Builders of humanoids and robot arms need a left hand that can use objects made for people. It is a six-DOF dexterous robotic hand with five fingers. It pinches between thumb, index and middle finger, folds the other fingers out of the way, and carries a load in the palm or on the fingertips.

A specialist maker will sell it through dealers to robot integrators. They bolt it on and plug it in. A dealer must be able to open it and change a finger with hand tools. The hand must not drop what it holds when the emergency stop cuts its supply. Nothing but the plug may lie behind the wrist face, and no wire may show outside. It works indoors, in dry and fairly clean air.

This is a premium product, at 500 hands a year. The maker is a small precision-mechanics shop that assembles by hand at the bench. Any tooling must stay simple, without moving side cores.

| Item | Target or limit |
|---|---|
| Driven motions, joints | 6, 11 |
| Payload, in the palm or on four fingertips | 3 kg |
| Lasting force at a fingertip, at the thumb tip | 10 N, 15 N |
| Finger from open to closed, unloaded | 1 s at most |
| Object pinched by thumb and two fingers | 40 mm wide or more |
| Repeatability | 0.5 mm |
| Life | 300,000 grips |
| Mass | 515 g at most |
| Wrist face to longest fingertip, open | 250 mm at most |
| Palm width, without thumb | 105 mm at most |
| Supply and host link | 24 V, 48 W, Ethernet |
| Wrist | 40 mm spigot, four M3 on a 33 mm circle, 3 mm dowel on the same circle, plug inside 26 mm |

---

**What the hand must bear**

3 kg on four fingertips is 3 × 9.81 / 4 = 7.4 N each, so the 10 N fingertip force governs. The thumb must give 15 N. Both must last, so I size on the motors' continuous torque. With the supply cut, the mechanism itself has to hold the grip.

**1. Five motors for bending, one for the thumb's swing**

Each finger has a driven knuckle and a coupled middle joint. The thumb has a driven swivel, a driven bend and a coupled tip. That makes six drives and eleven joints. A motor at every joint would add five gearmotors of about 22 g, or 109 g, to a hand with a 515 g limit. A tendon that lets the finger wrap freely would save links, but the tip's position would then depend on what it touches, which works against 0.5 mm repeatability.

**2. Finger motors in the palm, in line with their fingers**

The 12 mm gearmotor is 39.5 mm long with its nose. The first finger segment is only 37.4 mm between joints, so the motor cannot go there, and the forearm is ruled out. Four drives lie side by side at a knuckle pitch of 21 mm. Each housing is 14.4 mm wide. The finger sleeves keep over 2 mm between them, and the palm comes out at 91 mm.

**3. A plain screw, because it locks**

A ball screw would waste less torque, but it runs backwards under load and would need a brake. I take an M4 × 1 screw of 42CrMo4 in a bronze slider. Its lead angle is 5.4°, so it holds as long as thread friction stays above about 0.08.

- Thrust: 4 mN m × 39 × 2π / 1 mm × 0.24 efficiency = 235 N.
- Speed: 33,000 / 39 / 60 = 14 mm/s. The 12 mm stroke takes 0.85 s.
- Thrust bearing: 1.6 kN static, over six times the drive's own push.

The slider runs on two hardened 2.5 mm rods, which take the tilt from its offset lug. A forked link pushes a crank of 8.5 mm on the finger.

**4. A crossed link curls the tip**

A 2 mm spring-steel link runs from the knuckle post to the fingertip's tang. A load on the tip therefore works against both joints. The worst place is the open middle finger, where the slider's arm is only 5.2 mm. There 235 N × 5.2 mm gives 1.2 N m, against an effective lever of 113 mm (80 mm to the knuckle, plus 45 mm × 0.72 through the link). That is just under 11 N.

The middle fingertip is 58 mm long, those of the other three fingers 51 mm. It has its own tip link and coupling link and curls further at a given knuckle angle, so that it meets the same object as the index. Its knuckle leans back 11° to bring the open pad level with the others.

**5. The thumb carries its own drive**

The thumb bends 65° and its tip follows. Its motor, with a 51:1 head, lies inside the thumb body, so no drive has to cross the swivel. It pushes 4 mN m × 51 × 2π / 1 mm × 0.24 = 308 N. On the least arm of 6.5 mm that is 2.0 N m, less 0.1 N m for the opening spring. 15 N at the tip asks for about 15 × (74 + 26 + 26) mm = 1.9 N m. There is practically no margin.

**6. A worm swings the thumb**

The swivel covers 98°. Spur gears would not lock, so an 81:1 gearmotor turns a single-start worm of hardened 420 steel against a bronze sector. Six teeth of a 17-tooth wheel are enough for the angle. At the bridge's limit of 0.47 A the motor gives 3.2 mN m, and 3.2 × 81 × 17 × 0.73 × 0.31 gives 1.0 N m. I rate it at 0.75 N m, or 15 N at a radius of 50 mm, and take 0.95 N m as its peak. A pin in the housing stops the sector at both ends.

**7. Play kept on one side**

One motor turn moves a finger's slider 1/39 mm, so play decides repeatability, not resolution. Every hinge in the digits is a hardened 2 mm pin. The main joints and the driven cranks run in reamed bronze bushes. A spring in each digit opens it, so screw and pins already bear on the side that a grip loads. The heavier middle finger has a stronger spring. The swivel has none: its 0.06 mm of backlash and 0.03 mm of end play become 0.09 × 70 / 8.5 = 0.7 mm at the thumb's pad.

**8. A metal skeleton under a plastic skin**

Drive forces stay in metal, most of it 7075 aluminium: drive housings, finger links, thumb frame and palm frame. The palm frame is a 2 mm ribbed plate. Keys locate the drives on it, and M2 screws only clamp them. PC-ABS covers and sleeves close most of the outside, and dimpled silicone pads give the grip.

**Making 500 a year**

- Aluminium pieces are milled, the wrist flange after turning. Most inside corners suit a 3 mm cutter, and slanted or cross holes are drilled in jigs.
- Screws, worm, shaft and bushes are turned. Only the worm is hardened and ground.
- Coupling links are laser-cut from strip and their eyes reamed.
- Shells are moulded in straight-draw tools. Side holes are reamed or drilled afterwards, which avoids side cores.
- Pads are pressed in silicone. Barbed studs button on those of the palm, the thumb and all tips, and the tips' pads are also bonded. The pads on the fingers' first segments are only bonded.
- Bought: gearmotors with encoders, thrust bearings, pins, rods, flanged and plain bushes, screws, connectors.

**Wires that cross a moving thumb**

Each motor has one six-core lead to a keyed socket on the main board under the back cover. The thumb's lead is gripped beside the swivel axis and again on the frame. Free loops on either side take up the motion, and no bend is tighter than 5 mm. A round board in the wrist is to carry the socket for the host's plug and the fuse, neither drawn yet. When the supply fails, capacitors on the main board must last until the six positions are stored; they are still to be sized.

**Assembly and service**

1. Build each finger with its drive as a module, and the thumb and swivel gear likewise.
2. Screw swivel gear, wrist flange, finger modules and main board to the palm frame.
3. Fit the palm cover, clamp the thumb on its shaft, and plug in the leads.
4. Fit the back cover, screw it on from the palm side, then button on the palm pad, which hides six of the eight screw wells.

For service both covers lift straight off with the fingers open and the thumb swung out. A finger is held by a key and two M2 screws.

**Check against the brief**

| Target | Verdict |
|---|---|
| 6 motions, 11 joints | Met |
| 3 kg | On the fingertips met by calculation, 7.4 N each against 10 N if the load is shared evenly; in the palm to be tested |
| 10 N fingertip | To be tested; just under 11 N by calculation at the worst place, a thin margin on an assumed screw efficiency |
| 15 N thumb | To be tested; no margin, so any drag added against creep calls for a higher gear ratio |
| 1 s closing | Met by calculation, 0.85 s at the motor's no-load speed |
| 40 mm object | Met; a 46 mm cube touches all three pads |
| 0.5 mm repeatability | Fingers to be tested; thumb **missed** by calculation, 0.7 mm of play, until a spring loads the swivel to one side |
| 300,000 grips | To be tested, once fatigue is worked out for the springs of the thumb and the middle finger and for the drive housings' spines. Taken alone, the thumb's sees 308 / 460 = 67% of its yield load in a full grip and a finger's 235 / 460 = 51%, both at a threaded hole, so they may have to be thicker |
| 515 g | **Missed**: fingers 136 + thumb 95 + bracket group 23 + palm 330 = about 584 g (estimate). I see no cheap way to save 69 g, so I put it to the buyer below |
| 250 mm length | Met, 225 mm |
| 105 mm palm | Met, 91 mm |
| 24 V, 48 W | Met; six stalled windings take at most 6 × 0.62² × 7 Ω = 16 W, and the controller caps the total at 2 A |
| Wrist interface, Ethernet | Interface sizes met; only the plug lies behind the wrist face if the socket fits the 5.4 mm above it, so one must be chosen. Four cores of the harness carry Ethernet, link to be tested |
| No wire outside | Missed at one place: the thumb's lead crosses the swivel bracket's open window; it lies almost flush with the bracket's side, so it must run deeper before a cover on each side can hide it. Its room to bend there is to be checked |
| Finger changed with hand tools | Met if the finger still opens: palm pad and covers off, plug out, two M2 screws. One that dies closed blocks the palm cover until the hand release is in |
| Grip held without power | To be tested, also under vibration; it depends on friction in the greased threads. There is no room for a brake behind the motors, so any drive that creeps needs a steady drag on its screw or worm, which the release key can overcome. That costs force, so the 10 N and 15 N must be tested with it |
| Cost | Not costed |

**Trade-offs I accept, and one hazard I don't**

- Locking drives cannot slip, so a knock goes into the structure. In a finger, the housing's spine is the weakest piece: taken alone, without help from the palm plate and the rods, it would start to yield at about 460 N of thrust, under twice the drive's own limit. The thumb's equal spine has only 460 / 331 = 1.4 times. The knock that each survives is to be tested, and a spine that falls short thickened.
- There is no hand release. An object held at power loss stays held until power returns. That could be a person's finger, so a key must be able to turn each screw and the worm from outside without power. A finger's screw lies between motor and knuckle post with no end free, so the key must grip it from the side; its way past the main board and its mass are to be worked out.
- Joint gaps are open, which suits only dry, clean places.
- The thumb can run into the fingers, so the controller must keep them apart.

To the buyer: the model that follows still lacks the key-turned release, the swivel's spring, the host's socket, the fuse, the capacitors, the deeper run of the thumb's lead, the window's two covers and any added drag on the screws or worm. It can't go into production until all of these but the drag are in and the grip has held without power. Would 584 g, plus what these parts add, still suit your robots?

design.py (build123d, millimetres) builds the pieces and their assembly, and ends with product, the parts list, where each made piece names the folder of its shop programs. Its other words: bodies: what moves as one, the first standing still; joins: how the copies of a body hold; joints: a tree, each at 0 in the pose drawn; loops: pins that close a linkage; couples: gears, screws, belts and cables; springs: their two ends; cables: drawn only; order: each copy with the way it comes from, and how far; show: about six seconds of the product at work; stands: false if it is held, hung or bolted down; mounted: what a wall, door or bench holds; part_of: the larger machine; carries: the load of its use; yearly: how many are made in a year; spec: the ratings, loads, sizes and flows of such a product; drives: what moves each axis; tools: tool points with their payload; tolerances: datums, sizes and fits that matter, by piece. Part 1 of 3:

FILE: design.py
"""Five-finger robot hand, left: six drives, eleven joints.

x runs toward the thumb, y out of the palm, z from the wrist face to the fingers.
In a digit's own frame z runs along it and y toward its pad; side outlines are (y, z).
"""

import functools
import math
from bisect import bisect
from itertools import accumulate

from build123d import *


# ---------------------------------------------------------------- shop standards
PIN, PIN_HOLDS, PIN_RUNS = 2, 1.99, 2.04  # every pivot is a hardened m6 dowel pin; its hole where it is pressed, and where it runs, greased
BUSH, BUSH_PRESS, BUSH_BORE = 3.5, 0.02, 2.05  # a pivot's bush; pressing closes its bore by 0.01, which leaves 0.03 of play on the largest pin
FINGER_BUSH, SHORT_BUSH = 4, 3
RUNNING_PLAY = 0.03  # comes off every journal
LEAD_IN = 0.3
CORNER = 1.6  # inside corners, for a 3 mm cutter
SIDE_PLAY = 0.1
M2, M2_CORE, M2_CLEAR, M2_SINK = 2, 1.6, 2.4, 4.6
M3, M3_CORE, M3_CLEAR, M3_SINK = 3, 2.5, 3.4, 6.8
TAPPING_PILOT, BOSS = 1.8, 4.6  # for 2.2 mm screws in plastic
DRAFT, SHUT_OFF = 1, 2.2  # degrees: on moulded walls, and where the mould's halves shut on each other
DASH, DASH_PITCH, DASH_DEPTH = (2, 0.6), (3, 1.4), 0.3  # the dimples in the pads
STUD, BARB = 2.2, (3, 1.2)  # the studs that button a pad to its cover

# ---------------------------------------------------------------- axes and pose
FINGER_PITCH, INDEX_X = 21, 32
FINGERS = {  # height of the knuckle, fan about y, bend as drawn, kind of tip
    "index": (126.5, 0, 30, "finger"),
    "middle": (129.5, 0, 17, "middle"),
    "ring": (129, -2, 85, "finger"),
    "little": (125.5, -4, 84, "finger"),
}
MIDDLE_JOINT = (2.2, 37.3)
DRIVE_CRANK, ANCHOR = (-6.3, -5.7), (6, -4)  # from the knuckle, on the finger and on its post
TIPS = {  # length, crank, length of the coupling link, range of the knuckle; metal stops come before the links' dead centres
    "finger": (51, (-5.6, -4.4), 37.85, (0, 90)),
    "middle": (58, (-1.4, -7.9), 36.34, (-11, 79)),  # curled further, so it leans back to bring its pad level with the others
}
THUMB_BASE, SWIVEL = (24.2, 43, 39.5), (22, 16.5)
THUMB_LEAN, THUMB_RANGE, SWIVEL_RANGE = 40, (-1, 64), (-88, 10)  # closing, the thumb comes onto the fingers or the palm
THUMB_JOINT = (11, 73.5)
THUMB_CRANK, THUMB_ANCHOR, THUMB_COUPLER = (-7.5, -4.2), (6.8, 4.8), 73.93
CUBE, CUBE_EDGE, CUBE_AT, CUBE_TURN, CUBE_AWAY = 46, 0.6, (19.4, 70.3, 155.7), (-11, -20.5, -2), 80

# ---------------------------------------------------------------- screw drive, along z from the motor's shoulder
MOTOR_D, CAN_L, ENCODER = 12, 26, (10, 4)
GEARHEAD, STAGE_L = (13.4, 5.5), 3  # two planetary stages fill the head and its nose; a third makes it longer
RATIOS = {"Gearmotor": (39, 2), "Thumb gearmotor": (51, 2), "Swivel gearmotor": (81, 3)}  # and stages
NOSE, NOSE_L, NOSE_FLAT, SET_SCREW = 12.5, 4, 5.7, 3  # a set screw on the nose's flat holds the motor and clocks its lead
OUTPUT_D, DRIVE_FLATS, SHAFT_END = 5, 2, 0.6  # the screw's end goes into a socket in the gearhead's output
RING_PITCH, RING_CORE, RING_SPAN, RING_BORE, RING_HOLES = 0.5, 12.05, (4.2, 6.7), 3, (1.2, 6.4)  # the thrust ring is screwed in until 0.03 of end play is left
THRUST, WASHER_T, END_PLAY = (6, 12, 4.5), 1.25, 0.03  # F6-12M: its 1.6 kN are 70 to 120 N on a fingertip, 80 to 140 N on the thumb
JOURNAL, COLLAR_FROM, WASHER_ROOM = RING_BORE - RUNNING_PLAY, RING_SPAN[1] + THRUST[2], 0.3
FRONT_BUSH, FRONT_FLANGE = (2, 3.5, 3.5), (5, 0.5)
SCREW, SCREW_LEAD, COLLAR, SCREW_RELIEF = 4, 1, (8, 1), (2.7, 1.7)
HOUSING_W, HOUSING_BACK, HOUSINGS = 14.4, 7, {"finger": (36.5, 24), "thumb": (32.7, 20)}  # the lengths of a housing and of its rods
REAR_BLOCK, FRONT_WALL, SPINE = (-7.2, 13.5), (-2.6, 3), (5, 3.7)
KEY, THUMB_KEY, KEY_AT, KEY_PLAY, HOUSING_SCREWS = (5.5, 4, 0.8), 1.8, 21.5, 0.12, (16, 27)  # the thumb's key is higher, since it takes the screw's whole thrust
ROD, ROD_HOLDS, ROD_AT = 2.5, 2.48, (5.3, 4.6)
KNUCKLE_AT = 52
POST_W, POST_HEAD, POST_FRONT, FORK = 8, 2.8, 5, (2.3, 1.7, -7.6)
POST_HOLLOW = (-1.6, 45, 12)  # room for the spring's hook: y, z, radius
NUT_L, SLIDER_HUB, SLIDER_EAR, SLIDER_LUG, SLIDER_PIN = 6, 3.1, 2.1, 3, -4.6
EYE, LINK_W, COUPLER_T = 2.1, 3, 2
DRIVE_LINKS = {"finger": (28.5, 6.4, (1.5, 3.2)), "thumb": (16.3, 8, (2.2, 8.8))}  # length, width, and the slot at the crank's end
LUG_SLOT = 5.2
COUPLER_BOW, THUMB_COUPLER_BOW = (10, 1.4), (16, 4.2)  # distance from the tip's eye, and offset
THUMB_COUPLER_W = 4.2  # at its bow
COUPLER_NECK = (7.5, 1.3)  # where a finger's link passes the knuckle

# ---------------------------------------------------------------- opening springs, which keep all play on the side that a grip loads
FINGER_SPRING = (0.6, 5.6, 28, 24)  # wire, outside, coils, free length from the crank pin's centre to that of its hole
INITIAL_TENSION = 1.8  # N, wound into its closed coils: it pulls with 3 to 7 N, and its hooks bear 970 MPa at most
MIDDLE_SPRING, MIDDLE_TENSION = (0.8, 6.2, 25, 27.5), 4.8  # the middle finger is heavier and, open, gives its spring a shorter arm: it pulls with 7 to 17 N
SPRING_LUGS, SPRING_HOLE = {"finger": (28, 5.8, 1.9), "middle": (31, 5.3, 1.9)}, 1.5  # on the coupling link: along, across, radius
THUMB_SPRING = (0.7, 5, 26, 47.5)  # it pushes with 14 to 24 N
STRUT_X, STRUT_L, STRUT_SEAT, STRUT_TAIL = 3.7, 47.5, 8, 2.4
STRUT_EAR, STRUT_EAR_AT, STRUT_HOLE = (7.5, 3, 2.5), 2.5, 3.3  # the hole's y in the thumb, the ear's thickness and radius

# ---------------------------------------------------------------- finger
FINGER_W, FINGER_BOSS, WEB, WEB_SPAN = 12.6, 3.2, (5.4, 6.6), (13.5, 30)
CHEEK_WINDOW = ((1.6, 16.5), (2, 27), 3.2)  # its two ends, and its width
SHELL_WALL = 1.3
SLEEVE = [  # z, half width, crown
    (-9.5, 8.7, -12.5), (-6, 8.95, -13.2), (-2, 9.05, -13.5), (8, 8.9, -13.6), (25, 8.5, -13.8), (42, 8.15, -14)]
SLEEVE_RIM, SLEEVE_BASE, SLEEVE_HEEL, SLEEVE_PAD = 5.4, -8.3, 6.5, 5.4
FINGER_PAD = (14.4, 7.8, 13, 32)  # width, face, from, to
TANG_W, TANG_HUB, TANG_SLOT_W, TANG_SLOT_END = 8, 2.7, 3, 0.6
TANG_BACK, TANG_HEEL = (-3.2, -2, 9), (0.2, -7.5, 2.6)
TIP_BASE, TIP_DOME, TIP_RIM, TIP_FLARE = 3.7, 9.7, -6, (0, 12.5)
TIP_ROOT, TIP_NECK = (8.15, -16.5, -0.9), (7.2, -12.9, -2.2)  # half width, crown, face of the pad
TIP_PAD_FROM = 8.3
BLADE_T, BLADE_SHORT, TIP_SCREWS, TIP_PILOT = 2, 5, (18, 28), 5
TIP_STUDS = (8.5, 16)  # from the tip; a third lies between the screws

# ---------------------------------------------------------------- thumb
THUMB_W, THUMB_BACK, THUMB_FACE, THUMB_EDGE, THUMB_WALL, THUMB_DRAFT = 23.8, -12.3, 17.5, 4, 1.5, 0.7
THUMB_BEVEL, THUMB_BEVEL_ANGLE, THUMB_LIP = 17, 27, 10.2
THUMB_HEEL, THUMB_BOTTOM, THUMB_THROAT, THUMB_TOP = (7.6, 1.4), -3.3, 68.5, 76.7
THUMB_SHOULDER = (66.5, -2.2)  # where the back's bevel starts, and where it meets the top
THUMB_PAD = (14.6, 29.5, 62)  # floor, from, to
COVER_PIN, COVER_SCREW, COVER_SEAT, COVER_SINK = (-5.8, 69.9), (-5, 6.6), 3, 4.4  # the screw's x and way down the bevel; its countersink is for ISO 7046
THUMB_FRAME_W, THUMB_GAP, THUMB_FLOOR, THUMB_WAIST = 19.8, 16.2, 2, 4.5
LUG_T, LUG_END, LUG_SPAN = 3.2, -2.6, (10.5, 16.5)
THUMB_DRIVE_AT = 36.9
BARREL, BARREL_SLOT, BRACKET_W = 6.5, -1.9, 16
BARREL_W, BARREL_STEP = 10.6, 0.4  # a seam runs round the barrel near each end
THUMB_TIP = [  # z, half width, back, face
    (0, 12, -15.8, 7), (12, 11.8, -15.2, 6), (23, 11.5, -14.4, 3.7), (31, 11, -13.3, 1.9)]
THUMB_TIP_L, THUMB_TIP_MID, THUMB_TIP_BASE = 41, -5, (3.4, 8, 30)  # the base's height on the axis, and its slant behind and before
THUMB_TIP_ARCH = (-3.5, (0.5, 6.4))  # over the cover's ear: the y of its foot, and its crown
THUMB_TIP_PAD, THUMB_TIP_WALL = (-0.5, 11.5), 1.8
THUMB_BLADE, BLADE_W, THUMB_TIP_SCREWS = (3.2, 28), 7, (17.5, 24.5)
THUMB_STUDS, THUMB_TIP_STUDS = [(x, z) for x in (-5, 5) for z in (36, 46, 56)], [(side * x, z) for side in (-1, 1) for x, z in ((6, 17), (6, 26), (4, 33))]
BRACKET_Z, BRACKET_HUB, BRACKET_HUMP, BRACKET_TAIL = (-5.5, 6), 3.2, (7, 6.4, 2.5), (-1.6, -9, 1.5)  # the tail is the thumb's open stop
BRACKET_WINDOW, BRACKET_REAR, BRACKET_SLOT, BRACKET_EDGE = (5, 21, -3.6, 2.6), 24.5, (2.2, 1.8, 11), 0.6
BRACKET_FORK = (10.6, 3, 2.1)  # room for the encoder: width, floor and corner
SHAFT_TANG, TANG_PLAY, CLAMP_SLIT = 4.5, 0.05, (1, 17)  # the slit's width and end
CLAMP_SCREWS, CLAMP_HOLE, CLAMP_SEAT = (-2.7, 3.3), 2.2, (4.1, -4.4)
LEAD, HARNESS, LEAD_RELIEF, LEAD_Z = 1.6, 3.2, 6.05, 0.3
LEAD_CHANNEL, CHANNEL_DEPTH, LINER = 2.6, 1, (1.5, 2.7, 7)  # the lead is laid into an open channel, and its soft liner, pushed in after it, grips it

# ---------------------------------------------------------------- thumb swivel
MODULE, WHEEL_TEETH, WORM_D, PRESSURE_ANGLE, BACKLASH = 1, 17, 10.5, 20, 0.06
WORM_TIP, WORM_ROOT, WORM_THREAD, WORM_L = 11.8, 8.1, 1.47, 9  # the hard thread is thinner than the bronze tooth
WORM_LEAD, TOOTH_STEP, WHEEL_R = math.pi * MODULE, 360 / WHEEL_TEETH, MODULE * WHEEL_TEETH / 2
CENTRES = WORM_D / 2 + WHEEL_R
WORM_Y, WORM_Z = SWIVEL[1] - CENTRES, 27.1
SWIVEL_MOTOR_X, WORM_COLLAR, WORM_BUSH, WORM_FLANGE = 7.9, (5, 0.4), (3, 4.5, 3.5), (6, 1)
WHEEL_FACE, WHEEL_TIP, WHEEL_THROAT, ROOT_PLAY = 6.2, 19.4, 4.25, 0.3  # the throat's radius is taken from the worm's axis
WHEEL_EDGE, HEXAGON, HEXAGON_PRESS = (18.2, 1.3), 6, 0.03  # the teeth are bevelled to that diameter, over that width
SECTOR, WHEEL_RIM, WHEEL_GAP = range(-1, 5), 7, 5  # its teeth, counted from the worm; the radii of its plain rim and of the gap for the stop
WHEEL_CORNER = 0.8
STOP_PIN, OVERRUN = 6.4, 1  # the pin's distance from the axis, and the degrees past each end at which the wheel meets it
UPPER_BUSH, LOWER_BUSH = (7, 9, 3.5), (4, 5.5, 4)
GEAR_BACK, GEAR_FRONT, GEAR_ARMS, WHEEL_SLOT = -4.5, WORM_Y + NOSE_FLAT + SET_SCREW, (5.2, 6.2), WHEEL_FACE + 2 * SIDE_PLAY
GEAR_Z, GEAR_ROOF = (WORM_Z - WHEEL_SLOT / 2 - LOWER_BUSH[2], WORM_Z + WHEEL_SLOT / 2 + UPPER_BUSH[2]), (5.7, 0.5)  # over the worm, up to that y, the top is higher
WHEEL_ROOM = (14.3, 7.2, 9.7)  # the window's start, its floor, and the slot's floor beside it
GEAR_EAR, GEAR_SCREWS = (9.5, 24, 0, 4.8), [(x, WORM_Z + z) for x in (12, 21.5) for z in (-9.1, 9.1)]
GEAR_KEY_X, GEAR_STEP = 16.75, (28.6, 23)  # the corner that is cut away for the covers: from x, up to z
CLIP_GROOVE, CLIP = (3.2, 0.65), (7, 0.6)  # DIN 6799

# ---------------------------------------------------------------- palm
PALM = [  # z, little finger's side, thumb's side, back, front, fullness of back and of front
    (3, -29, 23, -23, 29, 2, 2), (14, -30.5, 28, -24, 29.5, 2.3, 2.8), (24, -35.5, 34, -25, 29, 2.8, 3.6),
    (34, -41, 37, -26, 27, 3.5, 3.6), (42, -43.7, 39.5, -26.4, 21.5, 4, 3.7), (52, -46, 41.5, -26.4, 15, 4.4, 4.2),
    (66, -47.4, 43.8, -25.7, 13, 4.8, 5), (94, -46.7, 43.5, -23.5, 13, 5.7, 5), (122, -43, 42.4, -19.7, 13, 7.5, 5)]
WRIST, PALM_BOTTOM, SEAM_SLOPE = (-3, 3), 4, 0.04
BACK_WALL, PALM_WALL, TOP_SLOPE = 1.6, 1.8, 20
ARCH, ARCH_R = (5, 118.9), 135
LEDGE, LEDGE_SIDES, LEDGE_CORNER, LEDGE_BLEND = -10, (-40, 39.6), -13, 1.5
LEDGE_ROOT = 1  # the radius inside, where the ledge meets the back's wall
DECK_DROP, DECK_T, DECK_DRAFT, WINDOW_W, WINDOW_END = 0.8, 1.2, 0.7, 11, 6
NOTCH = (12, 33.7, 48.8)  # for the thumb and its lead: from x, floor, ceiling
SECTOR_WALL = 0.8  # of the palm cover, where the worm wheel comes near
PALM_PAD, PALM_PAD_Y = (-32, 32, 66, 110, 8), (12.4, 14)
PALM_STUDS = [(x, z) for x in (-22, -8, 8, 22) for z in (79, 91)] + [(x, z) for x in (-8, 8) for z in (70, 105)]
WELL, WELL_FLOOR, WELL_DEPTH = 4.6, 1.2, 21

# ---------------------------------------------------------------- frame, wrist and boards
PLATE_T, PLATE_X, PLATE_FROM, PLATE_MARGIN = 2, (-35.5, 38), 46.6, 6.5
PLATE_WINDOWS, WINDOW_TO = {"index": (4, -20.5), "middle": (6, -24), "ring": (6, -35), "little": (4, -30)}, 7.5  # under each motor: half width, from
RIB_T, RIB_Y, RIB_BLEND, POST_D, POST_Y = 1.6, -1, 2.1, 4.6, -10.5
BULKHEAD, STEM_T, STEM_RIBS, STEM_CREST = (-33.5, 7.4, 34.1, 37.4), 2.5, (-13.5, 2), (-12.5, 31)  # the ribs are deeper, to that y, up to that z
HARNESS_GROOVE, LEAD_BOSS = (6, 1.3, 22), (20, 24.5, 26)  # in the stem's back: width, depth, end; on it: from x, to x, from z
FOOT, FOOT_SCREWS, PILOT = (-15, 9, 11, 17), 8, (8, 1.5)
BOARD_POSTS = [(21.5, 73), (-17.7, 73), (21.5, 97), (-19, 97)]
COVER_POSTS = [(21.5, 106), (-19.4, 106), (-33.5, 36), (2, 36.4)]
MIDDLE_RIB = (COVER_POSTS[3], (1, 104))
FLANGE_D, FLANGE_T, FLANGE_RIM, FLANGE_HUB, RECESS = 40, 6, (47.6, 1.2), 29, (26, 7)
HOST_CIRCLE, HOST_DOWEL, HARNESS_SLOT = 33, 3, (10.4, 5.6, -9.5)
FLANGE_POCKETS, POCKET = (0, 180, 270), (3.2, 4.5, 48)  # between the host's screws: where, and width, depth and degrees
BOARD_T, BOARD_HOLE, MAIN_BOARD, BOARD_CORNER = 1.6, 2.2, (-37, 37, 62, 102.5), 1
WRIST_BOARD, WRIST_BOARD_CIRCLE = 25, 19.6
SOCKETS = {"little": -32, "swivel": -22, "ring": -12, "middle": 12, "thumb": 22, "index": 32}
HOST_SOCKET_X, SOCKET_Y = 0, MAIN_BOARD[2] + 0.8
SOCKET_H, SOCKET_L, PLUG_H, PLUG_L, PLUG_DEPTH, PLUG_GRIP = 2.9, 4.25, 1.8, 5, 3, 0.02  # JST SH


# ================================================================ plane geometry
def tan(degrees):
    return math.tan(math.radians(degrees))


def swing(point, degrees):
    """A side point (y, z) bent toward the pad about the origin."""
    c, s = math.cos(math.radians(degrees)), math.sin(math.radians(degrees))
    return point[0] * c + point[1] * s, point[1] * c - point[0] * s


def plus(a, b, times=1):
    return a[0] + b[0] * times, a[1] + b[1] * times


def meet(a, from_a, b, from_b):
    """The point at those distances from a and b, on the left of the way from a to b."""
    apart = math.dist(a, b)
    u, v = (b[0] - a[0]) / apart, (b[1] - a[1]) / apart
    along = (from_a**2 - from_b**2 + apart**2) / (2 * apart)
    return plus(plus(a, (u, v), along), (-v, u), math.sqrt(from_a**2 - along**2))


def curl(anchor, joint, crank, length):
    """The bend of a tip whose crank is tied to the anchor by a link of that length."""
    y, z = plus(meet(anchor, length, joint, math.hypot(*crank)), joint, -1)
    return math.degrees(math.atan2(y * crank[1] - z * crank[0], y * crank[0] + z * crank[1]))


def belt(*wheels):
    """The face inside a belt that runs anticlockwise round wheels (u, v, radius); a negative radius is a hollow, 0 a corner."""
    runs, edges = [], []
    for a, b in zip(wheels, wheels[1:] + wheels[:1]):
        heading = math.atan2(b[1] - a[1], b[0] - a[0]) + math.asin((a[2] - b[2]) / math.dist(a[:2], b[:2]))
        way = Vector(math.cos(heading), math.sin(heading))
        runs.append((*(Vector(w[:2]) + Vector(way.Y, -way.X) * w[2] for w in (a, b)), way))
    for (start, end, way), (following, _, _) in zip(runs, runs[1:] + runs[:1]):
        edges.append(Edge.make_line(start, end))
        if (following - end).length > 1e-6:
            edges.append(Edge.make_tangent_arc(end, way, following))
    return Face(Wire(edges))


def outline(*corners):
    """The face inside corners (u, v) or (u, v, radius), anticlockwise."""
    wheels = []
    for before, corner, after in zip(corners[-1:] + corners[:-1], corners, corners[1:] + corners[:1]):
        radius = corner[2] if len(corner) > 2 else 0
        a, b = ((Vector(p[:2]) - Vector(corner[:2])).normalized() for p in (before, after))
        centre = Vector(corner[:2]) + (a + b) * (radius / abs(a.cross(b).Z) if radius else 0)
        wheels.append((centre.X, centre.Y, math.copysign(radius, b.cross(a).Z)))
    return belt(*wheels)


def panel(u0, u1, v0, v1, radius=0):
    return outline((u0, v0, radius), (u1, v0, radius), (u1, v1, radius), (u0, v1, radius))


def slot(a, b, width):
    return belt((*a, width / 2), (*b, width / 2))


def disc(centre, d):
    return Pos(*centre) * Face(Wire.make_circle(d / 2))


def hexagon(flats):
    return outline(*(swing((0, flats / math.sqrt(3)), -60 * k) for k in range(6)))


# ================================================================ features
CUT, KEEP = Mode.SUBTRACT, Mode.INTERSECT
FAR = 150


def across(sketch, x0, x1=None, mode=Mode.ADD):
    """Extrudes a side sketch (y, z) from x0 to x1, or x0 wide about the middle."""
    x0, x1 = (-x0 / 2, x0 / 2) if x1 is None else (x0, x1)
    return extrude(Plane.YZ.offset(x0) * sketch, x1 - x0, dir=(1, 0, 0), mode=mode)


def through(sketch, y0, y1, mode=Mode.ADD):
    """Extrudes a front sketch (x, z) from y0 to y1."""
    return extrude(Plane.XZ.offset(-y0) * sketch, y1 - y0, dir=(0, 1, 0), mode=mode)


def upright(sketch, z0, z1, mode=Mode.ADD):
    """Extrudes a plan sketch (x, y) from z0 to z1."""
    return extrude(Plane.XY.offset(z0) * sketch, z1 - z0, dir=(0, 0, 1), mode=mode)


def tapered(first, y0, last, y1, mode=Mode.ADD):
    """A drafted feature between two front sketches."""
    return loft([Plane.XZ.offset(-y0) * first, Plane.XZ.offset(-y1) * last], ruled=True, mode=mode)


def turned(profile, at=(0, 0, 0), along=(0, 0, 1), mode=Mode.ADD):
    """Revolves a closed profile of (diameter, length) about an axis."""
    plane = Plane(at, z_dir=along)
    points = [plane.from_local_coords((d / 2, 0, z)) for d, z in profile]
    return revolve(Face(Wire.make_polygon(points)), Axis(at, along), mode=mode)


def hole(at, along, *steps, mouth=0, point=False):
    """A hole in steps of (diameter, depth), with a 90 degree mouth of that diameter, and flat or ending in the drill's point."""
    first, last = steps[0][0], steps[-1]
    profile = [(0, 0), (mouth, 0), (first, (mouth - first) / 2)] if mouth else [(0, 0), (first, 0)]
    for (d, depth), (following, _) in zip(steps, steps[1:]):
        profile += [(d, depth), (following, depth)]
    turned([*profile, last, (0, last[1] + point * last[0] / 2 * tan(20))], at, along, CUT)


def pivot(point, d, width):
    """A reamed hole across the piece, with a lead-in on both sides."""
    wide = d + 2 * LEAD_IN
    turned([(0, 0), (wide, 0), (d, LEAD_IN), (d, width - LEAD_IN), (wide, width), (0, width)], (-width / 2, *point), (1, 0, 0), CUT)


def both_sides(sketch, x0, x1, mode=Mode.ADD):
    across(sketch, x0, x1, mode)
    across(sketch, -x1, -x0, mode)


def dimples(half_width, z0, z1, face, grown=1):
    """Staggered dashes in a pad whose skin lies at y = face(x, z)."""
    (length, width), (step_x, step_z) = ((v * grown for v in pair) for pair in (DASH, DASH_PITCH))
    dash, cutters = slot(((width - length) / 2, 0), ((length - width) / 2, 0), width), []
    rows = int((z1 - z0) / step_z)
    for row in range(rows + 1):
        z = (z0 + z1) / 2 + (row - rows / 2) * step_z
        for column in range(-20 + row % 2, 21, 2):
            x = column * step_x / 2
            if abs(x) + length / 2 <= half_width(z):
                floor = min(face(x, z) - DASH_DEPTH, face(abs(x) + length / 2, z) - DASH_DEPTH / 3)
                cutters.append(Solid.extrude(Plane.XZ.offset(-floor) * Pos(x, z) * dash, (0, 3, 0)))
    add(cutters, mode=CUT)


def stud(x, z, floor, wall):
    """A barbed stud on the back of a pad, through a cover's wall"""
    turned([(0, -0.5), (STUD, -0.5), (STUD, wall), (BARB[0], wall), (BARB[0], wall + 0.3), (STUD - 0.4, wall + BARB[1]), (0, wall + BARB[1])], (x, floor, z), (0, -1, 0))


# ================================================================ sculpted bodies
def bow(z, x0, x1, foot, crown, power):
    """An arch at height z from (x1, foot) over the crown to (x0, foot). power: 2 an ellipse, 6 nearly square. Its sides lean in for draft."""
    middle, half, high = (x0 + x1) / 2, (x1 - x0) / 2, crown - foot
    lean = 1.5 * tan(DRAFT) * abs(high)
    turns = [k * math.pi / 400 for k in range(401)]
    rise = [math.sin(t) ** (2 / power) if 0 < k < 400 else 0 for k, t in enumerate(turns)]
    fine = [(middle + (half - lean * r) * math.copysign(abs(math.cos(t)) ** (2 / power), math.cos(t)), foot + high * r) for t, r in zip(turns, rise)]
    run = [0, *accumulate(math.dist(a, b) ** 0.75 for a, b in zip(fine, fine[1:]))]
    spots = [(bisect(run, s := run[-1] * k / 16) - 1, s) for k in range(1, 16)]
    inner = [plus(fine[i], plus(fine[i + 1], fine[i], -1), (s - run[i]) / (run[i + 1] - run[i])) for i, s in spots]
    points = [Vector(*p, z) for p in (fine[0], *inner, fine[-1])]
    ways = [Vector(-lean, way * high).normalized() * (points[1] - points[0]).length for way in (1, -1)]
    return Edge.make_spline(points, ways, parameters=list(range(17)), scale=False)


def half_section(z, x0, x1, foot, crown, power):
    return Wire([bow(z, x0, x1, foot, crown, power), Edge.make_line((x0, foot, z), (x1, foot, z))])


def u_section(z, half, crown, foot, rim, power):
    """An arch whose legs run on, with draft, to the rim."""
    wide = half + 1.5 * tan(DRAFT) * abs(rim - foot)
    legs = Wire.make_polygon([(-half, foot, z), (-wide, rim, z), (wide, rim, z), (half, foot, z)], close=False)
    return Wire([bow(z, -half, half, foot, crown, power), *legs.edges()])


def blend(rows, count, sizes=2):
    """Rows at even steps, on curves that pass through the given ones and never overshoot them."""
    steps = [math.hypot(b[0] - a[0], max(abs(v - u) for u, v in zip(a[1 : sizes + 1], b[1:]))) for a, b in zip(rows, rows[1:])]
    rates = [[(v - u) / h for u, v in zip(a, b)] for a, b, h in zip(rows, rows[1:], steps)]
    slopes = [rates[0], *([2 * p * q / (p + q) if p * q > 0 else 0 for p, q in zip(a, b)] for a, b in zip(rates, rates[1:])), rates[-1]]
    out = []
    for i in range(count):
        s, k = i * sum(steps) / (count - 1), 0
        while k < len(steps) - 1 and s > steps[k]:
            s, k = s - steps[k], k + 1
        t, h = s / steps[k], steps[k]
        weights = (1 + 2 * t) * (1 - t) ** 2, t * t * (3 - 2 * t), t * (1 - t) ** 2 * h, t * t * (t - 1) * h
        out.append([sum(w * v for w, v in zip(weights, values)) for values in zip(rows[k], rows[k + 1], slopes[k], slopes[k + 1])])
    return out


def domed(rows, end, centre):
    """Closes rows of (z, half width, y, ...) in a dome that ends at z = end, y = centre."""
    z, half, *heights = rows[-1]
    shares = (0.99, 0.96, 0.9, 0.8, 0.7, 0.6, 0.5, 0.4, 0.3, 0.2, 0.12)
    return [*rows, *((z + (end - z) * math.sqrt(1 - f * f), half * f, *(centre + (y - centre) * f for y in heights)) for f in shares)]


def read(rows, z):
    """A row's sizes at height z."""
    a, b = next(((a, b) for a, b in zip(rows, rows[1:]) if z <= b[0]), rows[-2:])
    return [u + (v - u) * (z - a[0]) / (b[0] - a[0]) for u, v in zip(a[1:], b[1:])]


def skin_at(x, half, foot, crown, power):
    """The height of an arch at x."""
    return foot + (crown - foot) * (1 - min(abs(x) / half, 1) ** power) ** (1 / power)


# ================================================================ screw drive
def motor_seat(place, length):
    """In line along the place's z: the seat for the motor's nose, the thrust ring's thread, and its core hole. The set screw comes from the place's +x."""
    plane = Plane(place)
    hole(plane.origin, plane.z_dir, (NOSE, RING_SPAN[1] + 0.3), (RING_CORE, length), mouth=NOSE + LEAD_IN)
    hole(plane.from_local_coords((NOSE_FLAT + SET_SCREW, 0, NOSE_L / 2)), -plane.x_dir, (M2, SET_SCREW))


def key_outline(x, z, play=0):
    length, width, _ = KEY
    return slot((x, z - (length - width) / 2), (x, z + (length - width) / 2), width + play)


MOTOR_TURN = Rot(Z=-45)  # the set screw stands in a corner of the rear block
LIP_FROM, LIP_BORE = COLLAR_FROM + WASHER_ROOM, (COLLAR[0] + 0.4, REAR_BLOCK[1] + 1)
THUMB_FLOOR_Y = THUMB_BACK + THUMB_FLOOR
THUMB_AXIS_Y = THUMB_FLOOR_Y + HOUSING_BACK
STRUT_GUIDE = (-STRUT_X, THUMB_AXIS_Y - STRUT_EAR[0])


def front_wall(kind):
    return HOUSINGS[kind][0] - FRONT_WALL[1]


def housing(kind):
    """Rear block, spine and front wall. The block holds the thrust bearing, and its lip the rods. A finger's housing goes on into the knuckle post; the thumb's has an ear for its spring."""
    (rear_y, rear_z), front_y, front_z, (spine_w, spine_y), end = REAR_BLOCK, FRONT_WALL[0], front_wall(kind), SPINE, HOUSINGS[kind][0]
    with BuildPart() as part:
        across(outline(
            (rear_y, 0), (HOUSING_BACK, 0), (HOUSING_BACK, end, 1.5 * (kind == "thumb")), (front_y, end), (front_y, front_z),
            (spine_y, front_z, CORNER), (spine_y, rear_z, CORNER), (rear_y, rear_z)), HOUSING_W)
        both_sides(panel(-FAR, FAR, rear_z, front_z), spine_w / 2, HOUSING_W, CUT)
        upright(MOTOR_TURN * panel(NOSE_FLAT + SET_SCREW, HOUSING_W, -5, 5), 0, rear_z, CUT)
        through(key_outline(0, KEY_AT, -KEY_PLAY), HOUSING_BACK, HOUSING_BACK + (KEY[2] if kind == "finger" else THUMB_KEY))
        if kind == "finger":
            upright(Rot(Z=-135) * panel(HOUSING_W / 2, HOUSING_W, -5, 5), 0, rear_z, CUT)
            ear, (hollow_y, hollow_z, hollow) = plus(ANCHOR, (0, KNUCKLE_AT)), POST_HOLLOW
            across(belt(
                (front_y, end, 0), (POST_FRONT, end, 0), (POST_FRONT + 3, ear[1] - 5, -3), (*ear, EYE + 0.1), (0, KNUCKLE_AT, POST_HEAD), (hollow_y - hollow, hollow_z, -hollow)), POST_W)
            fork_w, fork_floor, fork_from = FORK
            through(slot((0, KNUCKLE_AT + fork_from + fork_w / 2 - 0.6), (0, FAR), fork_w), fork_floor, FAR, CUT)
            pivot((0, KNUCKLE_AT), PIN_HOLDS, POST_W)
            pivot(ear, PIN_HOLDS, POST_W)
        else:
            (x, y), (_, thick, radius), start = STRUT_GUIDE, STRUT_EAR, STRUT_EAR_AT
            across(outline(
                (y - radius, start), (rear_y, start, CORNER), (rear_y, 0), (0, 0), (0, rear_z), (rear_y, rear_z), (rear_y, start + thick, CORNER), (y - radius, start + thick)), -HOUSING_W / 2, x + radius)
            hole((x, y, start), (0, 0, 1), (STRUT_HOLE, thick), mouth=STRUT_HOLE + LEAD_IN)
        motor_seat(MOTOR_TURN, LIP_FROM)
        hole((0, 0, 0), (0, 0, 1), LIP_BORE)
        hole((0, 0, front_z), (0, 0, 1), (FRONT_BUSH[1], FRONT_WALL[1] + 0.6), mouth=FRONT_BUSH[1] + LEAD_IN)
        for side in (-1, 1):
            hole((side * ROD_AT[0], ROD_AT[1], 0), (0, 0, 1), (ROD, front_z - 1), (ROD_HOLDS, end), mouth=ROD + LEAD_IN)
        for z in HOUSING_SCREWS:
            hole((0, HOUSING_BACK, z), (0, -1, 0), (M2, HOUSING_BACK - spine_y + 1), mouth=M2 + LEAD_IN)
    return part.part


def make_finger_housing():
    return housing("finger")


def make_thumb_housing():
    return housing("thumb")


RING_PROFILE = [(RING_BORE, RING_SPAN[0]), (NOSE - 2 * LEAD_IN, RING_SPAN[0]), (NOSE, RING_SPAN[0] + LEAD_IN), (NOSE, RING_SPAN[1] - LEAD_IN), (NOSE - 2 * LEAD_IN, RING_SPAN[1]), (RING_BORE, RING_SPAN[1])]


def make_thrust_ring():
    """It backs the thrust bearing and is the rear journal's bearing; two holes take a pin spanner."""
    with BuildPart() as part:
        turned(RING_PROFILE)
        for side in (-1, 1):
            upright(disc((side * RING_HOLES[1] / 2, 0), RING_HOLES[0]), *RING_SPAN, CUT)
    return part.part


def shaft_ends(middle, bush, length):
    """The profile of a lead screw or worm: rear journal, the given middle, and a front journal of that length for that bush."""
    edge, front, seat = 0.2, bush[0] - RUNNING_PLAY, middle[-1][1]
    return [(0, SHAFT_END), (JOURNAL - 2 * edge, SHAFT_END), (JOURNAL, SHAFT_END + edge), (JOURNAL, middle[0][1]),
            *middle, (front, seat), (front, seat + length - edge), (front - 2 * edge, seat + length), (0, seat + length)]


def drive_flats():
    both_sides(panel(-5, 5, 0, NOSE_L + 0.1), DRIVE_FLATS / 2, 5, CUT)


COLLAR_END = COLLAR_FROM + COLLAR[1]
THREAD_FROM = COLLAR_END + SCREW_RELIEF[1]


def thread_end(kind):
    return front_wall(kind) - FRONT_FLANGE[1] - END_PLAY


def screw_profile(kind):
    """Seat of the thrust bearing, collar, relief and feed thread."""
    end, seat, seat_from = thread_end(kind), THRUST[0] - RUNNING_PLAY, RING_SPAN[1] + WASHER_ROOM
    return shaft_ends([
        (seat - 2 * LEAD_IN, seat_from), (seat, seat_from + LEAD_IN), (seat, COLLAR_FROM), (COLLAR[0], COLLAR_FROM), (COLLAR[0], COLLAR_END),
        (SCREW_RELIEF[0], COLLAR_END), (SCREW_RELIEF[0], THREAD_FROM), (SCREW, THREAD_FROM), (SCREW, end - 0.2), (SCREW - 0.4, end)], FRONT_BUSH, FRONT_BUSH[2] - 0.2)


def lead_screw(kind):
    with BuildPart() as part:
        turned(screw_profile(kind))
        drive_flats()
    return part.part


def make_lead_screw():
    return lead_screw("finger")


def make_thumb_lead_screw():
    return lead_screw("thumb")


SLIDER_SHOULDER = SLIDER_PIN + EYE + 0.15


def make_slider():
    """The nut: a saddle on two rods, with a lug for the drive link close to the thread."""
    x, y = ROD_AT
    foot, lug, half = SLIDER_PIN - EYE, SLIDER_LUG / 2, NUT_L / 2
    with BuildPart() as part:
        right = [(lug + 0.3, foot, 0), (x, y, SLIDER_EAR), (x - SLIDER_EAR - CORNER - 0.02, SLIDER_HUB + CORNER, -CORNER)]
        upright(belt(*right, *((-u, v, r) for u, v, r in reversed(right))), -half, half)
        both_sides(panel(-FAR, SLIDER_SHOULDER, -FAR, FAR), lug, HOUSING_W, CUT)
        hole((0, 0, half), (0, 0, -1), (SCREW, NUT_L), mouth=SCREW + LEAD_IN)
        for side in (-1, 1):
            hole((side * x, y, half), (0, 0, -1), (ROD + 0.05, NUT_L), mouth=ROD + 2 * LEAD_IN)
        hole((lug, SLIDER_PIN, 0), (-1, 0, 0), (PIN_RUNS, SLIDER_LUG), mouth=PIN + LEAD_IN)
    return part.part


def drive_link(kind):
    """One bar, forked at both ends: over the slider's lug, and over the finger's spring or the thumb's coupling link. Both pins are pressed into it."""
    length, width, (fork, fork_end) = DRIVE_LINKS[kind]
    lug, back = SLIDER_LUG + 2 * SIDE_PLAY, LINK_W / 2 + 6
    with BuildPart() as part:
        across(belt((0, 0, EYE), (back, 4, -6), (back, length - 4, -6), (0, length, EYE), (-back, length - 4, -6), (-back, 4, -6)), width)
        through(slot((0, -10), (0, LUG_SLOT - lug / 2), lug), -10, 10, CUT)
        through(slot((0, length - fork_end + fork / 2), (0, length + 10), fork), -10, 10, CUT)
        pivot((0, 0), PIN_HOLDS, width)
        pivot((0, length), PIN_HOLDS, width)
    return part.part


def make_drive_link():
    return drive_link("finger")


def make_thumb_drive_link():
    return drive_link("thumb")


def bush_profile(length):
    outside, edge = BUSH + BUSH_PRESS, 0.15
    return [(BUSH_BORE, 0), (outside - 2 * edge, 0), (outside, edge), (outside, length - edge), (outside - 2 * edge, length), (BUSH_BORE, length)]


def pivot_bush(length):
    with BuildPart() as part:
        turned(bush_profile(length))
    return part.part


def make_finger_bush():
    return pivot_bush(FINGER_BUSH)


def make_short_bush():
    return pivot_bush(SHORT_BUSH)


def coupler(length, bow, lug=None):
    """A flat link between eyes at x = 0 and x = length, bowed toward +y; a finger's has a lug there for its spring."""
    at, rise = bow
    back = [(lug[0] + 4, rise + LINK_W / 2 + 1.2, -2), lug, (lug[0] - 3.7, rise + LINK_W / 2 + 1.3, -1.5), (COUPLER_NECK[0], COUPLER_NECK[1] + 15, -15)] if lug else [(at, rise - LINK_W / 2 + THUMB_COUPLER_W - 12, 12)]
    with BuildPart() as part:
        extrude(belt((0, 0, EYE), (at, rise - LINK_W / 2 - 15, -15), (length, 0, EYE), *back), COUPLER_T)
        with Locations((0, 0), (length, 0)):
            Hole(PIN_RUNS / 2)
        if lug:
            with Locations(lug[:2]):
                Hole(SPRING_HOLE / 2)
    return part.part


def finger_coupler(kind):
    length = TIPS[kind][2]
    return coupler(length, (length - COUPLER_BOW[0], COUPLER_BOW[1]), SPRING_LUGS[kind])


def make_coupling_link():
    return finger_coupler("finger")


def make_middle_coupling_link():
    return finger_coupler("middle")


def make_thumb_coupling_link():
    return coupler(THUMB_COUPLER, THUMB_COUPLER_BOW)


def make_spring_strut():
    """It stands on the bracket's anchor pin, and carries the thumb's spring on two shoulders."""
    seat, tail = THUMB_SPRING[1] / 2, STRUT_TAIL / 2
    side = [(4, -LINK_W / 2 - 4, -4), (STRUT_SEAT, -seat, 0), (STRUT_SEAT, -tail, 0), (STRUT_L - 1, -tail, 0), (STRUT_L, -tail / 2, 0)]
    with BuildPart() as part:
        extrude(belt((0, 0, EYE), *side, *((u, -v, r) for u, v, r in reversed(side))), COUPLER_T)
        Hole(PIN_RUNS / 2)
    return part.part


def finger_linkage(name):
    """As drawn, in the first segment's frame: the coupling link's anchor and eye, the tip's bend, and the two ends of the spring."""
    _, _, bend, kind = FINGERS[name]
    _, crank, length, _ = TIPS[kind]
    anchor = swing(ANCHOR, -bend)
    tip_bend = curl(anchor, MIDDLE_JOINT, crank, length)
    eye = plus(MIDDLE_JOINT, swing(crank, tip_bend))
    u, v = (step / length for step in plus(eye, anchor, -1))
    along, aside, _ = SPRING_LUGS[kind]
    lug = plus(plus(anchor, (u, v), along), (-v, u), aside)
    return anchor, eye, tip_bend, (DRIVE_CRANK, lug)


STRUT_FOOT, STRUT_HEAD = swing(THUMB_ANCHOR, THUMB_LEAN), (STRUT_EAR[0], THUMB_DRIVE_AT + STRUT_EAR_AT)
SPRING_OF = {"index": "Index spring", "middle": "Middle spring", "ring": "Folded finger spring", "little": "Folded finger spring"}
FITTED = {**{piece: round(math.dist(*finger_linkage(name)[3]), 1) for name, piece in SPRING_OF.items()}, "Thumb spring": round(math.dist(STRUT_FOOT, STRUT_HEAD) - STRUT_SEAT, 1)}


def spring(sizes, length):
    wire, outside, *_ = sizes
    with BuildPart() as part:
        upright(disc((0, 0), outside) - disc((0, 0), outside - 2 * wire), 0, length)
    return part.part


def make_index_spring():
    return spring(FINGER_SPRING, FITTED["Index spring"])


def make_middle_spring():
    return spring(MIDDLE_SPRING, FITTED["Middle spring"])


def make_folded_finger_spring():
    return spring(FINGER_SPRING, FITTED["Folded finger spring"])


def make_thumb_spring():
    return spring(THUMB_SPRING, FITTED["Thumb spring"])


# ================================================================ finger
def make_finger_link():
    """Two cheeks and a web on the pad's side"""
    (web_in, web_out), (web_from, web_to), gap = WEB, WEB_SPAN, POST_W + 2 * SIDE_PLAY
    with BuildPart() as part:
        across(belt(
            (*DRIVE_CRANK, BUSH / 2 + 0.8), (0, 0, FINGER_BOSS), (FINGER_BOSS + 2, web_from - 4.5, -2), (web_out - 1, web_from, 1),
            (web_out - 1, web_to, 1), (web_in + 2.8, web_to + 4.2, -3), (*MIDDLE_JOINT, FINGER_BOSS), (-8.5, 7, -6)), FINGER_W)
        across(panel(-FAR, web_in, -FAR, FAR), gap, mode=CUT)
        through(panel(-gap / 2, gap / 2, -FAR, web_from, CORNER), 0, FAR, CUT)
        through(panel(-gap / 2, gap / 2, web_to, FAR, CORNER), 0, FAR, CUT)
        across(slot(*CHEEK_WINDOW), FINGER_W, mode=CUT)
        for point in ((0, 0), MIDDLE_JOINT, DRIVE_CRANK):
            pivot(point, BUSH, FINGER_W)
    return part.part


def sleeve_side():
    """The sleeve from the side: round at the knuckle, with an ear at the middle joint."""
    back, top = -16, MIDDLE_JOINT[1] + FINGER_BOSS + 0.1
    slant = (SLEEVE_RIM - back) * tan(SHUT_OFF)
    return outline((back, SLEEVE_BASE + slant), (SLEEVE_RIM, SLEEVE_BASE, SLEEVE_HEEL), (SLEEVE_RIM, top, FINGER_BOSS), (back, top - slant))


@functools.cache
def sleeve_body(inset=0):
    rows = blend(SLEEVE, 16)
    return Solid.make_loft([u_section(z, half - inset, crown + inset, crown + half, SLEEVE_RIM + 1 + inset, 2.1 + inset / 6) for z, half, crown in rows])


def sleeve_form(inset=0):
    with BuildPart() as part:
        across(sleeve_side(), 30)
        add(sleeve_body(inset), mode=KEEP)
    return part.part


def sleeve_blank():
    """As moulded, with pads inside that bear on the finger link."""
    with BuildPart() as room:
        add(sleeve_body(SHELL_WALL))
        face, slope = FINGER_W / 2 + 0.05, 20 * tan(0.6)
        for z in (0, MIDDLE_JOINT[1]):
            for side in (-1, 1):
                a, b = (panel(*sorted((side * (face + k * slope), side * 12)), z - SLEEVE_PAD / 2 + k * slope, z + SLEEVE_PAD / 2 - k * slope) for k in (-0.25, 0.75))
                tapered(a, -12, b, 8, CUT)
    with BuildPart() as part:
        add(sleeve_form())
        add(room.part, mode=CUT)
    return part.part


def make_finger_sleeve():
    with BuildPart() as part:
        add(sleeve_blank())
        for point in ((0, 0), MIDDLE_JOINT):
            across(disc(point, BUSH), 30, mode=CUT)
    return part.part


def make_finger_pad():
    width, face, z0, z1 = FINGER_PAD
    with BuildPart() as part:
        through(panel(-width / 2, width / 2, z0, z1, 3), WEB[1], face)
        fillet(part.faces().sort_by(Axis.Y)[-1].edges(), 0.8)
        dimples(lambda z: width / 2 - 1.5, z0 + 2, z1 - 2, lambda x, z: face)
    return part.part


def tip_rows(length, inset=0):
    """z, half width, crown and pad's face of a fingertip."""
    neck = length - TIP_DOME
    rows = [(z, half - inset, crown + inset, face) for z, (half, crown, face) in ((TIP_BASE - 1, TIP_ROOT), (neck, TIP_NECK))]
    rows[1:1] = [(z, *read(rows, z)) for z in (neck - 16, neck - 8, neck - 3)]
    return domed(rows, length - inset, TIP_RIM)


def tip_side():
    """The tip's shell from the side: its rim flares up to the joint."""
    flare_y, flare_z = TIP_FLARE
    return outline((-20, TIP_BASE + 20 * tan(SHUT_OFF)), (flare_y, TIP_BASE), (flare_y, TIP_BASE + 1), (TIP_RIM, flare_z, 10), (TIP_RIM, 70), (-20, 70))


@functools.cache
def tip_body(length, inset=0):
    sections = []
    for z, half, crown, _ in blend(tip_rows(length, inset), 26):
        foot = min(crown + 1.1 * half, TIP_RIM + 0.3)
        sections.append(u_section(z, half, crown, foot, 2 + inset, 2.25))
    return Solid.make_loft(sections)


def tip_form(length, inset=0):
    with BuildPart() as part:
        across(tip_side(), 30)
        add(tip_body(length, inset), mode=KEEP)
    return part.part


def tip_shell(kind):
    length, seat = TIPS[kind][0], TIP_RIM - BLADE_T
    with BuildPart() as room:
        add(tip_body(length, SHELL_WALL))
        wall = TIP_BASE + SHELL_WALL
        across(outline((-20, 0), (5, 0), (5, wall - 0.2), (-20, wall + 0.8)), 30, mode=CUT)
        for z in TIP_SCREWS:
            tapered(disc((0, z), BOSS + 0.3), -18, disc((0, z), BOSS), seat, CUT)
        floor = TANG_BACK[0] - TANG_BACK[2] + 0.6
        tapered(panel(-TANG_W / 2 - 0.1, TANG_W / 2 + 0.1, 0, wall + 1), floor, panel(-TANG_W / 2 - 0.3, TANG_W / 2 + 0.3, 0, wall + 1.2), 1)
    with BuildPart() as part:
        add(tip_form(length))
        add(room.part, mode=CUT)
        for z in TIP_SCREWS:
            hole((0, seat, z), (0, -1, 0), (TAPPING_PILOT, TIP_PILOT))
    return part.part


def tip_studs(kind):
    return [sum(TIP_SCREWS) / 2, *(TIPS[kind][0] - short for short in TIP_STUDS)]


def tip_pad(kind):
    length, foot = TIPS[kind][0], TIP_RIM - 0.3
    rows = tip_rows(length)
    with BuildPart() as part:
        add(Solid.make_loft([half_section(z, -half, half, foot, face, 3) for z, half, _, face in blend(rows, 26)]))
        across(tip_side(), 30, mode=CUT)
        across(panel(-FAR, FAR, -FAR, TIP_PAD_FROM), 30, mode=CUT)
        for z in TIP_SCREWS:  # room for the screws' heads
            hole((0, TIP_RIM, z), (0, 1, 0), (BOSS, 2))
        dimples(lambda z: read(rows, z)[0] - 0.6, TIP_FLARE[1] + 1, length - 6, lambda x, z: skin_at(x, read(rows, z)[0], foot, read(rows, z)[2], 3))
        for z in tip_studs(kind):
            stud(0, z, TIP_RIM, BLADE_T)
    return part.part

def tip_link(kind):
    """The tang that shows in the middle joint, and a blade inside the shell."""
    length, crank, *_ = TIPS[kind]
    seat, end, flare_z = TIP_RIM - BLADE_T, length - BLADE_SHORT, TIP_FLARE[1]
    with BuildPart() as part:
        across(belt(
            TANG_BACK, TANG_HEEL, (0, 0, TANG_HUB), (TIP_RIM + 9.9, flare_z + 0.5, -10), (TIP_RIM, end, 0), (seat, end, 0),
            (seat - 6, flare_z - 0.5, -6), (-9.3, TIP_BASE, 2)), TANG_W)
        through(slot((0, -20), (0, TANG_SLOT_END - TANG_SLOT_W / 2), TANG_SLOT_W), -20, 20, CUT)
        pivot((0, 0), PIN_HOLDS, TANG_W)
        pivot(crank, PIN_HOLDS, TANG_W)
        for z in TIP_SCREWS:
            through(disc((0, z), M2_CLEAR), -20, 0, CUT)
        for z in tip_studs(kind):
            through(disc((0, z), STUD), -20, 0, CUT)
    return part.part


def make_tip_link():
    return tip_link("finger")


def make_middle_tip_link():
    return tip_link("middle")


def make_tip_shell():
    return tip_shell("finger")


def make_middle_tip_shell():
    return tip_shell("middle")


def make_tip_pad():
    return tip_pad("finger")


def make_middle_tip_pad():
    return tip_pad("middle")


# ================================================================ thumb
def on_bevel(down, depth=0):
    """A side point that far down the cover's bevel, and that deep under its skin."""
    return plus((THUMB_FACE, THUMB_BEVEL), swing((-depth, -down), THUMB_BEVEL_ANGLE))


def thumb_side():
    """The thumb's cover from the side."""
    (shoulder_z, shoulder_y), (lip_y, lip_z) = THUMB_SHOULDER, on_bevel(THUMB_LIP)
    return outline(
        (THUMB_BACK, THUMB_BOTTOM + 0.7), (3, THUMB_BOTTOM, 4), (*THUMB_HEEL, 4), (lip_y - 2.1, lip_z - 0.1), (THUMB_FACE + 2, lip_z + 0.4),
        (THUMB_FACE + 2, THUMB_THROAT - 0.2), (THUMB_FACE - 2.2, THUMB_THROAT, 2.5), (THUMB_JOINT[0] + 3.1, THUMB_TOP, 3),
        (shoulder_y, THUMB_TOP - 1.2, 3), (THUMB_BACK, shoulder_z))


def thumb_pad_side(grown=0):
    floor, z0, z1 = THUMB_PAD
    return outline((floor - grown, z0 - grown, 4.5 + grown), (20, z0 - grown - 0.4), (20, z1 + grown + 0.4), (floor - grown, z1 + grown, 4.5 + grown))


@functools.cache
def thumb_body(inset=0):
    """A drafted box with a bevel at its base and round edges on the pad's side."""
    half, back, slope = THUMB_W / 2 - inset, THUMB_BACK - 2 - inset, tan(THUMB_DRAFT)
    knee = plus(on_bevel(0, inset), swing((0, inset * tan(THUMB_BEVEL_ANGLE / 2)), THUMB_BEVEL_ANGLE))
    with BuildPart() as part:
        across(outline((back, on_bevel(26)[1]), on_bevel(26, inset), (*knee, 12 - inset), (THUMB_FACE - inset, 85), (back, 85)), 30)
        upright(outline((-half - 10 * slope, THUMB_BACK - 10), (half + 10 * slope, THUMB_BACK - 10), (half - 40 * slope, THUMB_BACK + 40), (40 * slope - half, THUMB_BACK + 40)), -20, 90, KEEP)
        fillet([e for e in part.edges() if abs(e.center().X) > 5 and e.center().Y > 5 and e.center().Z < 80], THUMB_EDGE - 1.3 * inset)
    return part.part


def thumb_cover_form(inset=0):
    with BuildPart() as part:
        across(thumb_side(), 30)
        add(thumb_body(inset), mode=KEEP)
        across(thumb_pad_side(inset), 30, mode=CUT)
    return part.part


def thumb_cover_blank():
    """As moulded, with a seat inside for its screw."""
    x, down = COVER_SCREW
    with BuildPart() as room:
        add(thumb_body(THUMB_WALL))
        across(thumb_pad_side(THUMB_WALL), 30, mode=CUT)
        low, high = on_bevel(down + 3, COVER_SEAT), on_bevel(down - 3.6, COVER_SEAT)
        across(outline(low, (20, low[1] - 0.3), (20, high[1] + 0.3), high), x - 2.7, x + 2.4, CUT)
    with BuildPart() as part:
        add(thumb_cover_form())
        add(room.part, mode=CUT)
        for point in THUMB_STUDS:
            through(disc(point, STUD), 10, 20, CUT)
    return part.part


COVER_SCREW_AT, COVER_SCREW_WAY = (COVER_SCREW[0], *on_bevel(COVER_SCREW[1])), (0, *swing((-1, 0), THUMB_BEVEL_ANGLE))


def make_thumb_cover():
    with BuildPart() as part:
        add(thumb_cover_blank())
        for point, d in (((0, 0), BUSH), (THUMB_JOINT, BUSH), (COVER_PIN, PIN)):
            across(disc(point, d), 30, mode=CUT)
        hole(COVER_SCREW_AT, COVER_SCREW_WAY, (M2_CLEAR, COVER_SEAT + 1), mouth=COVER_SINK)
    return part.part


def make_thumb_pad():
    floor, z0, z1 = THUMB_PAD
    flat = THUMB_W / 2 - THUMB_EDGE - (THUMB_FACE - THUMB_BACK) * tan(THUMB_DRAFT)
    with BuildPart() as part:
        across(thumb_pad_side(), 30)
        add(thumb_body(), mode=KEEP)
        dimples(lambda z: flat + 2.2, z0 + 3, z1 - 3, lambda x, z: THUMB_FACE - THUMB_EDGE + math.sqrt(THUMB_EDGE**2 - max(abs(x) - flat, 0) ** 2))
        for point in THUMB_STUDS:
            stud(*point, floor, THUMB_WALL)
    return part.part


THUMB_SCREWS = [THUMB_DRIVE_AT + z for z in HOUSING_SCREWS]


def make_thumb_frame():
    """A channel whose floor is the thumb's back. It carries the drive, both pairs of bushes and a lug for the cover's screw."""
    half, (shoulder_z, shoulder_y), (lug_from, lug_to) = THUMB_GAP / 2, THUMB_SHOULDER, LUG_SPAN
    down, bottom, (joint_y, joint_z) = COVER_SCREW[1], THUMB_BOTTOM + 0.3, THUMB_JOINT
    with BuildPart() as part:
        across(outline(
            (THUMB_BACK, bottom + 0.6), (on_bevel(24, COVER_SEAT)[0], bottom, 4), (*on_bevel(down - 5, COVER_SEAT), 1), (THUMB_WAIST, 27, 6), (THUMB_WAIST, 60, 8),
            (joint_y + 3, joint_z - 3.5, 2), (joint_y + 3, joint_z + 3, 3), (shoulder_y, THUMB_TOP - 1.4, 3), (THUMB_BACK, shoulder_z)), THUMB_FRAME_W)
        with BuildPart(mode=CUT):  # the channel and its windows
            through(outline(
                (-half, -10), (half, -10), (half, 90), (-half, 90), (-half, lug_to, CORNER),
                (LUG_END, lug_to, 1), (LUG_END, lug_from, 1), (-half, lug_from, CORNER)), THUMB_FLOOR_Y, 20)
            under = [on_bevel(down + k, COVER_SEAT + LUG_T) for k in (8.6, -5)]
            across(outline((THUMB_FLOOR_Y, 5.5, CORNER), (*under[0], CORNER), (*under[1], CORNER), (2.5, 26, CORNER), (THUMB_FLOOR_Y, 26, CORNER)), 30)
            for z in (30, 47):
                across(panel(THUMB_FLOOR_Y + 2, THUMB_WAIST - 3, z, z + 14, 3.1), 30)
        pivot((0, 0), BUSH, THUMB_FRAME_W)
        pivot(THUMB_JOINT, BUSH, THUMB_FRAME_W)
        pivot(COVER_PIN, PIN_HOLDS, THUMB_FRAME_W)
        through(key_outline(0, THUMB_DRIVE_AT + KEY_AT), THUMB_BACK, THUMB_FLOOR_Y, CUT)
        for z in THUMB_SCREWS:
            hole((0, THUMB_BACK, z), (0, 1, 0), (M2_CLEAR, THUMB_FLOOR), mouth=M2_SINK)
        hole(COVER_SCREW_AT, COVER_SCREW_WAY, (M2, COVER_SEAT + LUG_T + 1))
    return part.part


def thumb_tip_flat(z, depth=0):
    """The y of the flat that carries the tip's pad."""
    return THUMB_TIP_PAD[0] - depth - (z - THUMB_TIP_PAD[1]) * tan(DRAFT)


def thumb_tip_pad_side(grown=0):
    z = THUMB_TIP_PAD[1] - grown
    return outline((thumb_tip_flat(z, grown), z, 2.5 + grown), (10, z - 0.6), (10, 50), (thumb_tip_flat(50, grown), 50))


def thumb_tip_rows(inset=0):
    return domed([(z, half - inset, back + inset, face - inset) for z, half, back, face in THUMB_TIP], THUMB_TIP_L - inset, THUMB_TIP_MID)


@functools.cache
def thumb_tip_body(inset=0):
    rows = blend(thumb_tip_rows(inset), 24, 3)
    return Solid.make_loft([Wire([bow(z, -half, half, THUMB_TIP_MID, y, power) for y, power in ((back, 6), (face, 3.6))]) for z, half, back, face in rows])


def thumb_tip_side():
    """The thumb's tip from the side: its base is cut away in front, so that it can bend"""
    (height, behind, before), (foot, crown) = THUMB_TIP_BASE, THUMB_TIP_ARCH
    return outline((-30, height - 30 * tan(behind)), (foot, height + foot * tan(behind), 5), (*crown, 10), plus(crown, (30, 30 * tan(before))), (30, 60), (-30, 60))


def thumb_tip_form(inset=0):
    with BuildPart() as part:
        across(thumb_tip_side(), 30)
        add(thumb_tip_body(inset), mode=KEEP)
        across(thumb_tip_pad_side(inset), 30, mode=CUT)
    return part.part


def thumb_tip_blank():
    """A thimble, as moulded."""
    with BuildPart() as room:
        add(thumb_tip_body(THUMB_WALL))
        across(thumb_tip_pad_side(THUMB_TIP_WALL), 30, mode=CUT)
    with BuildPart() as part:
        add(thumb_tip_form())
        add(room.part, mode=CUT)
    return part.part
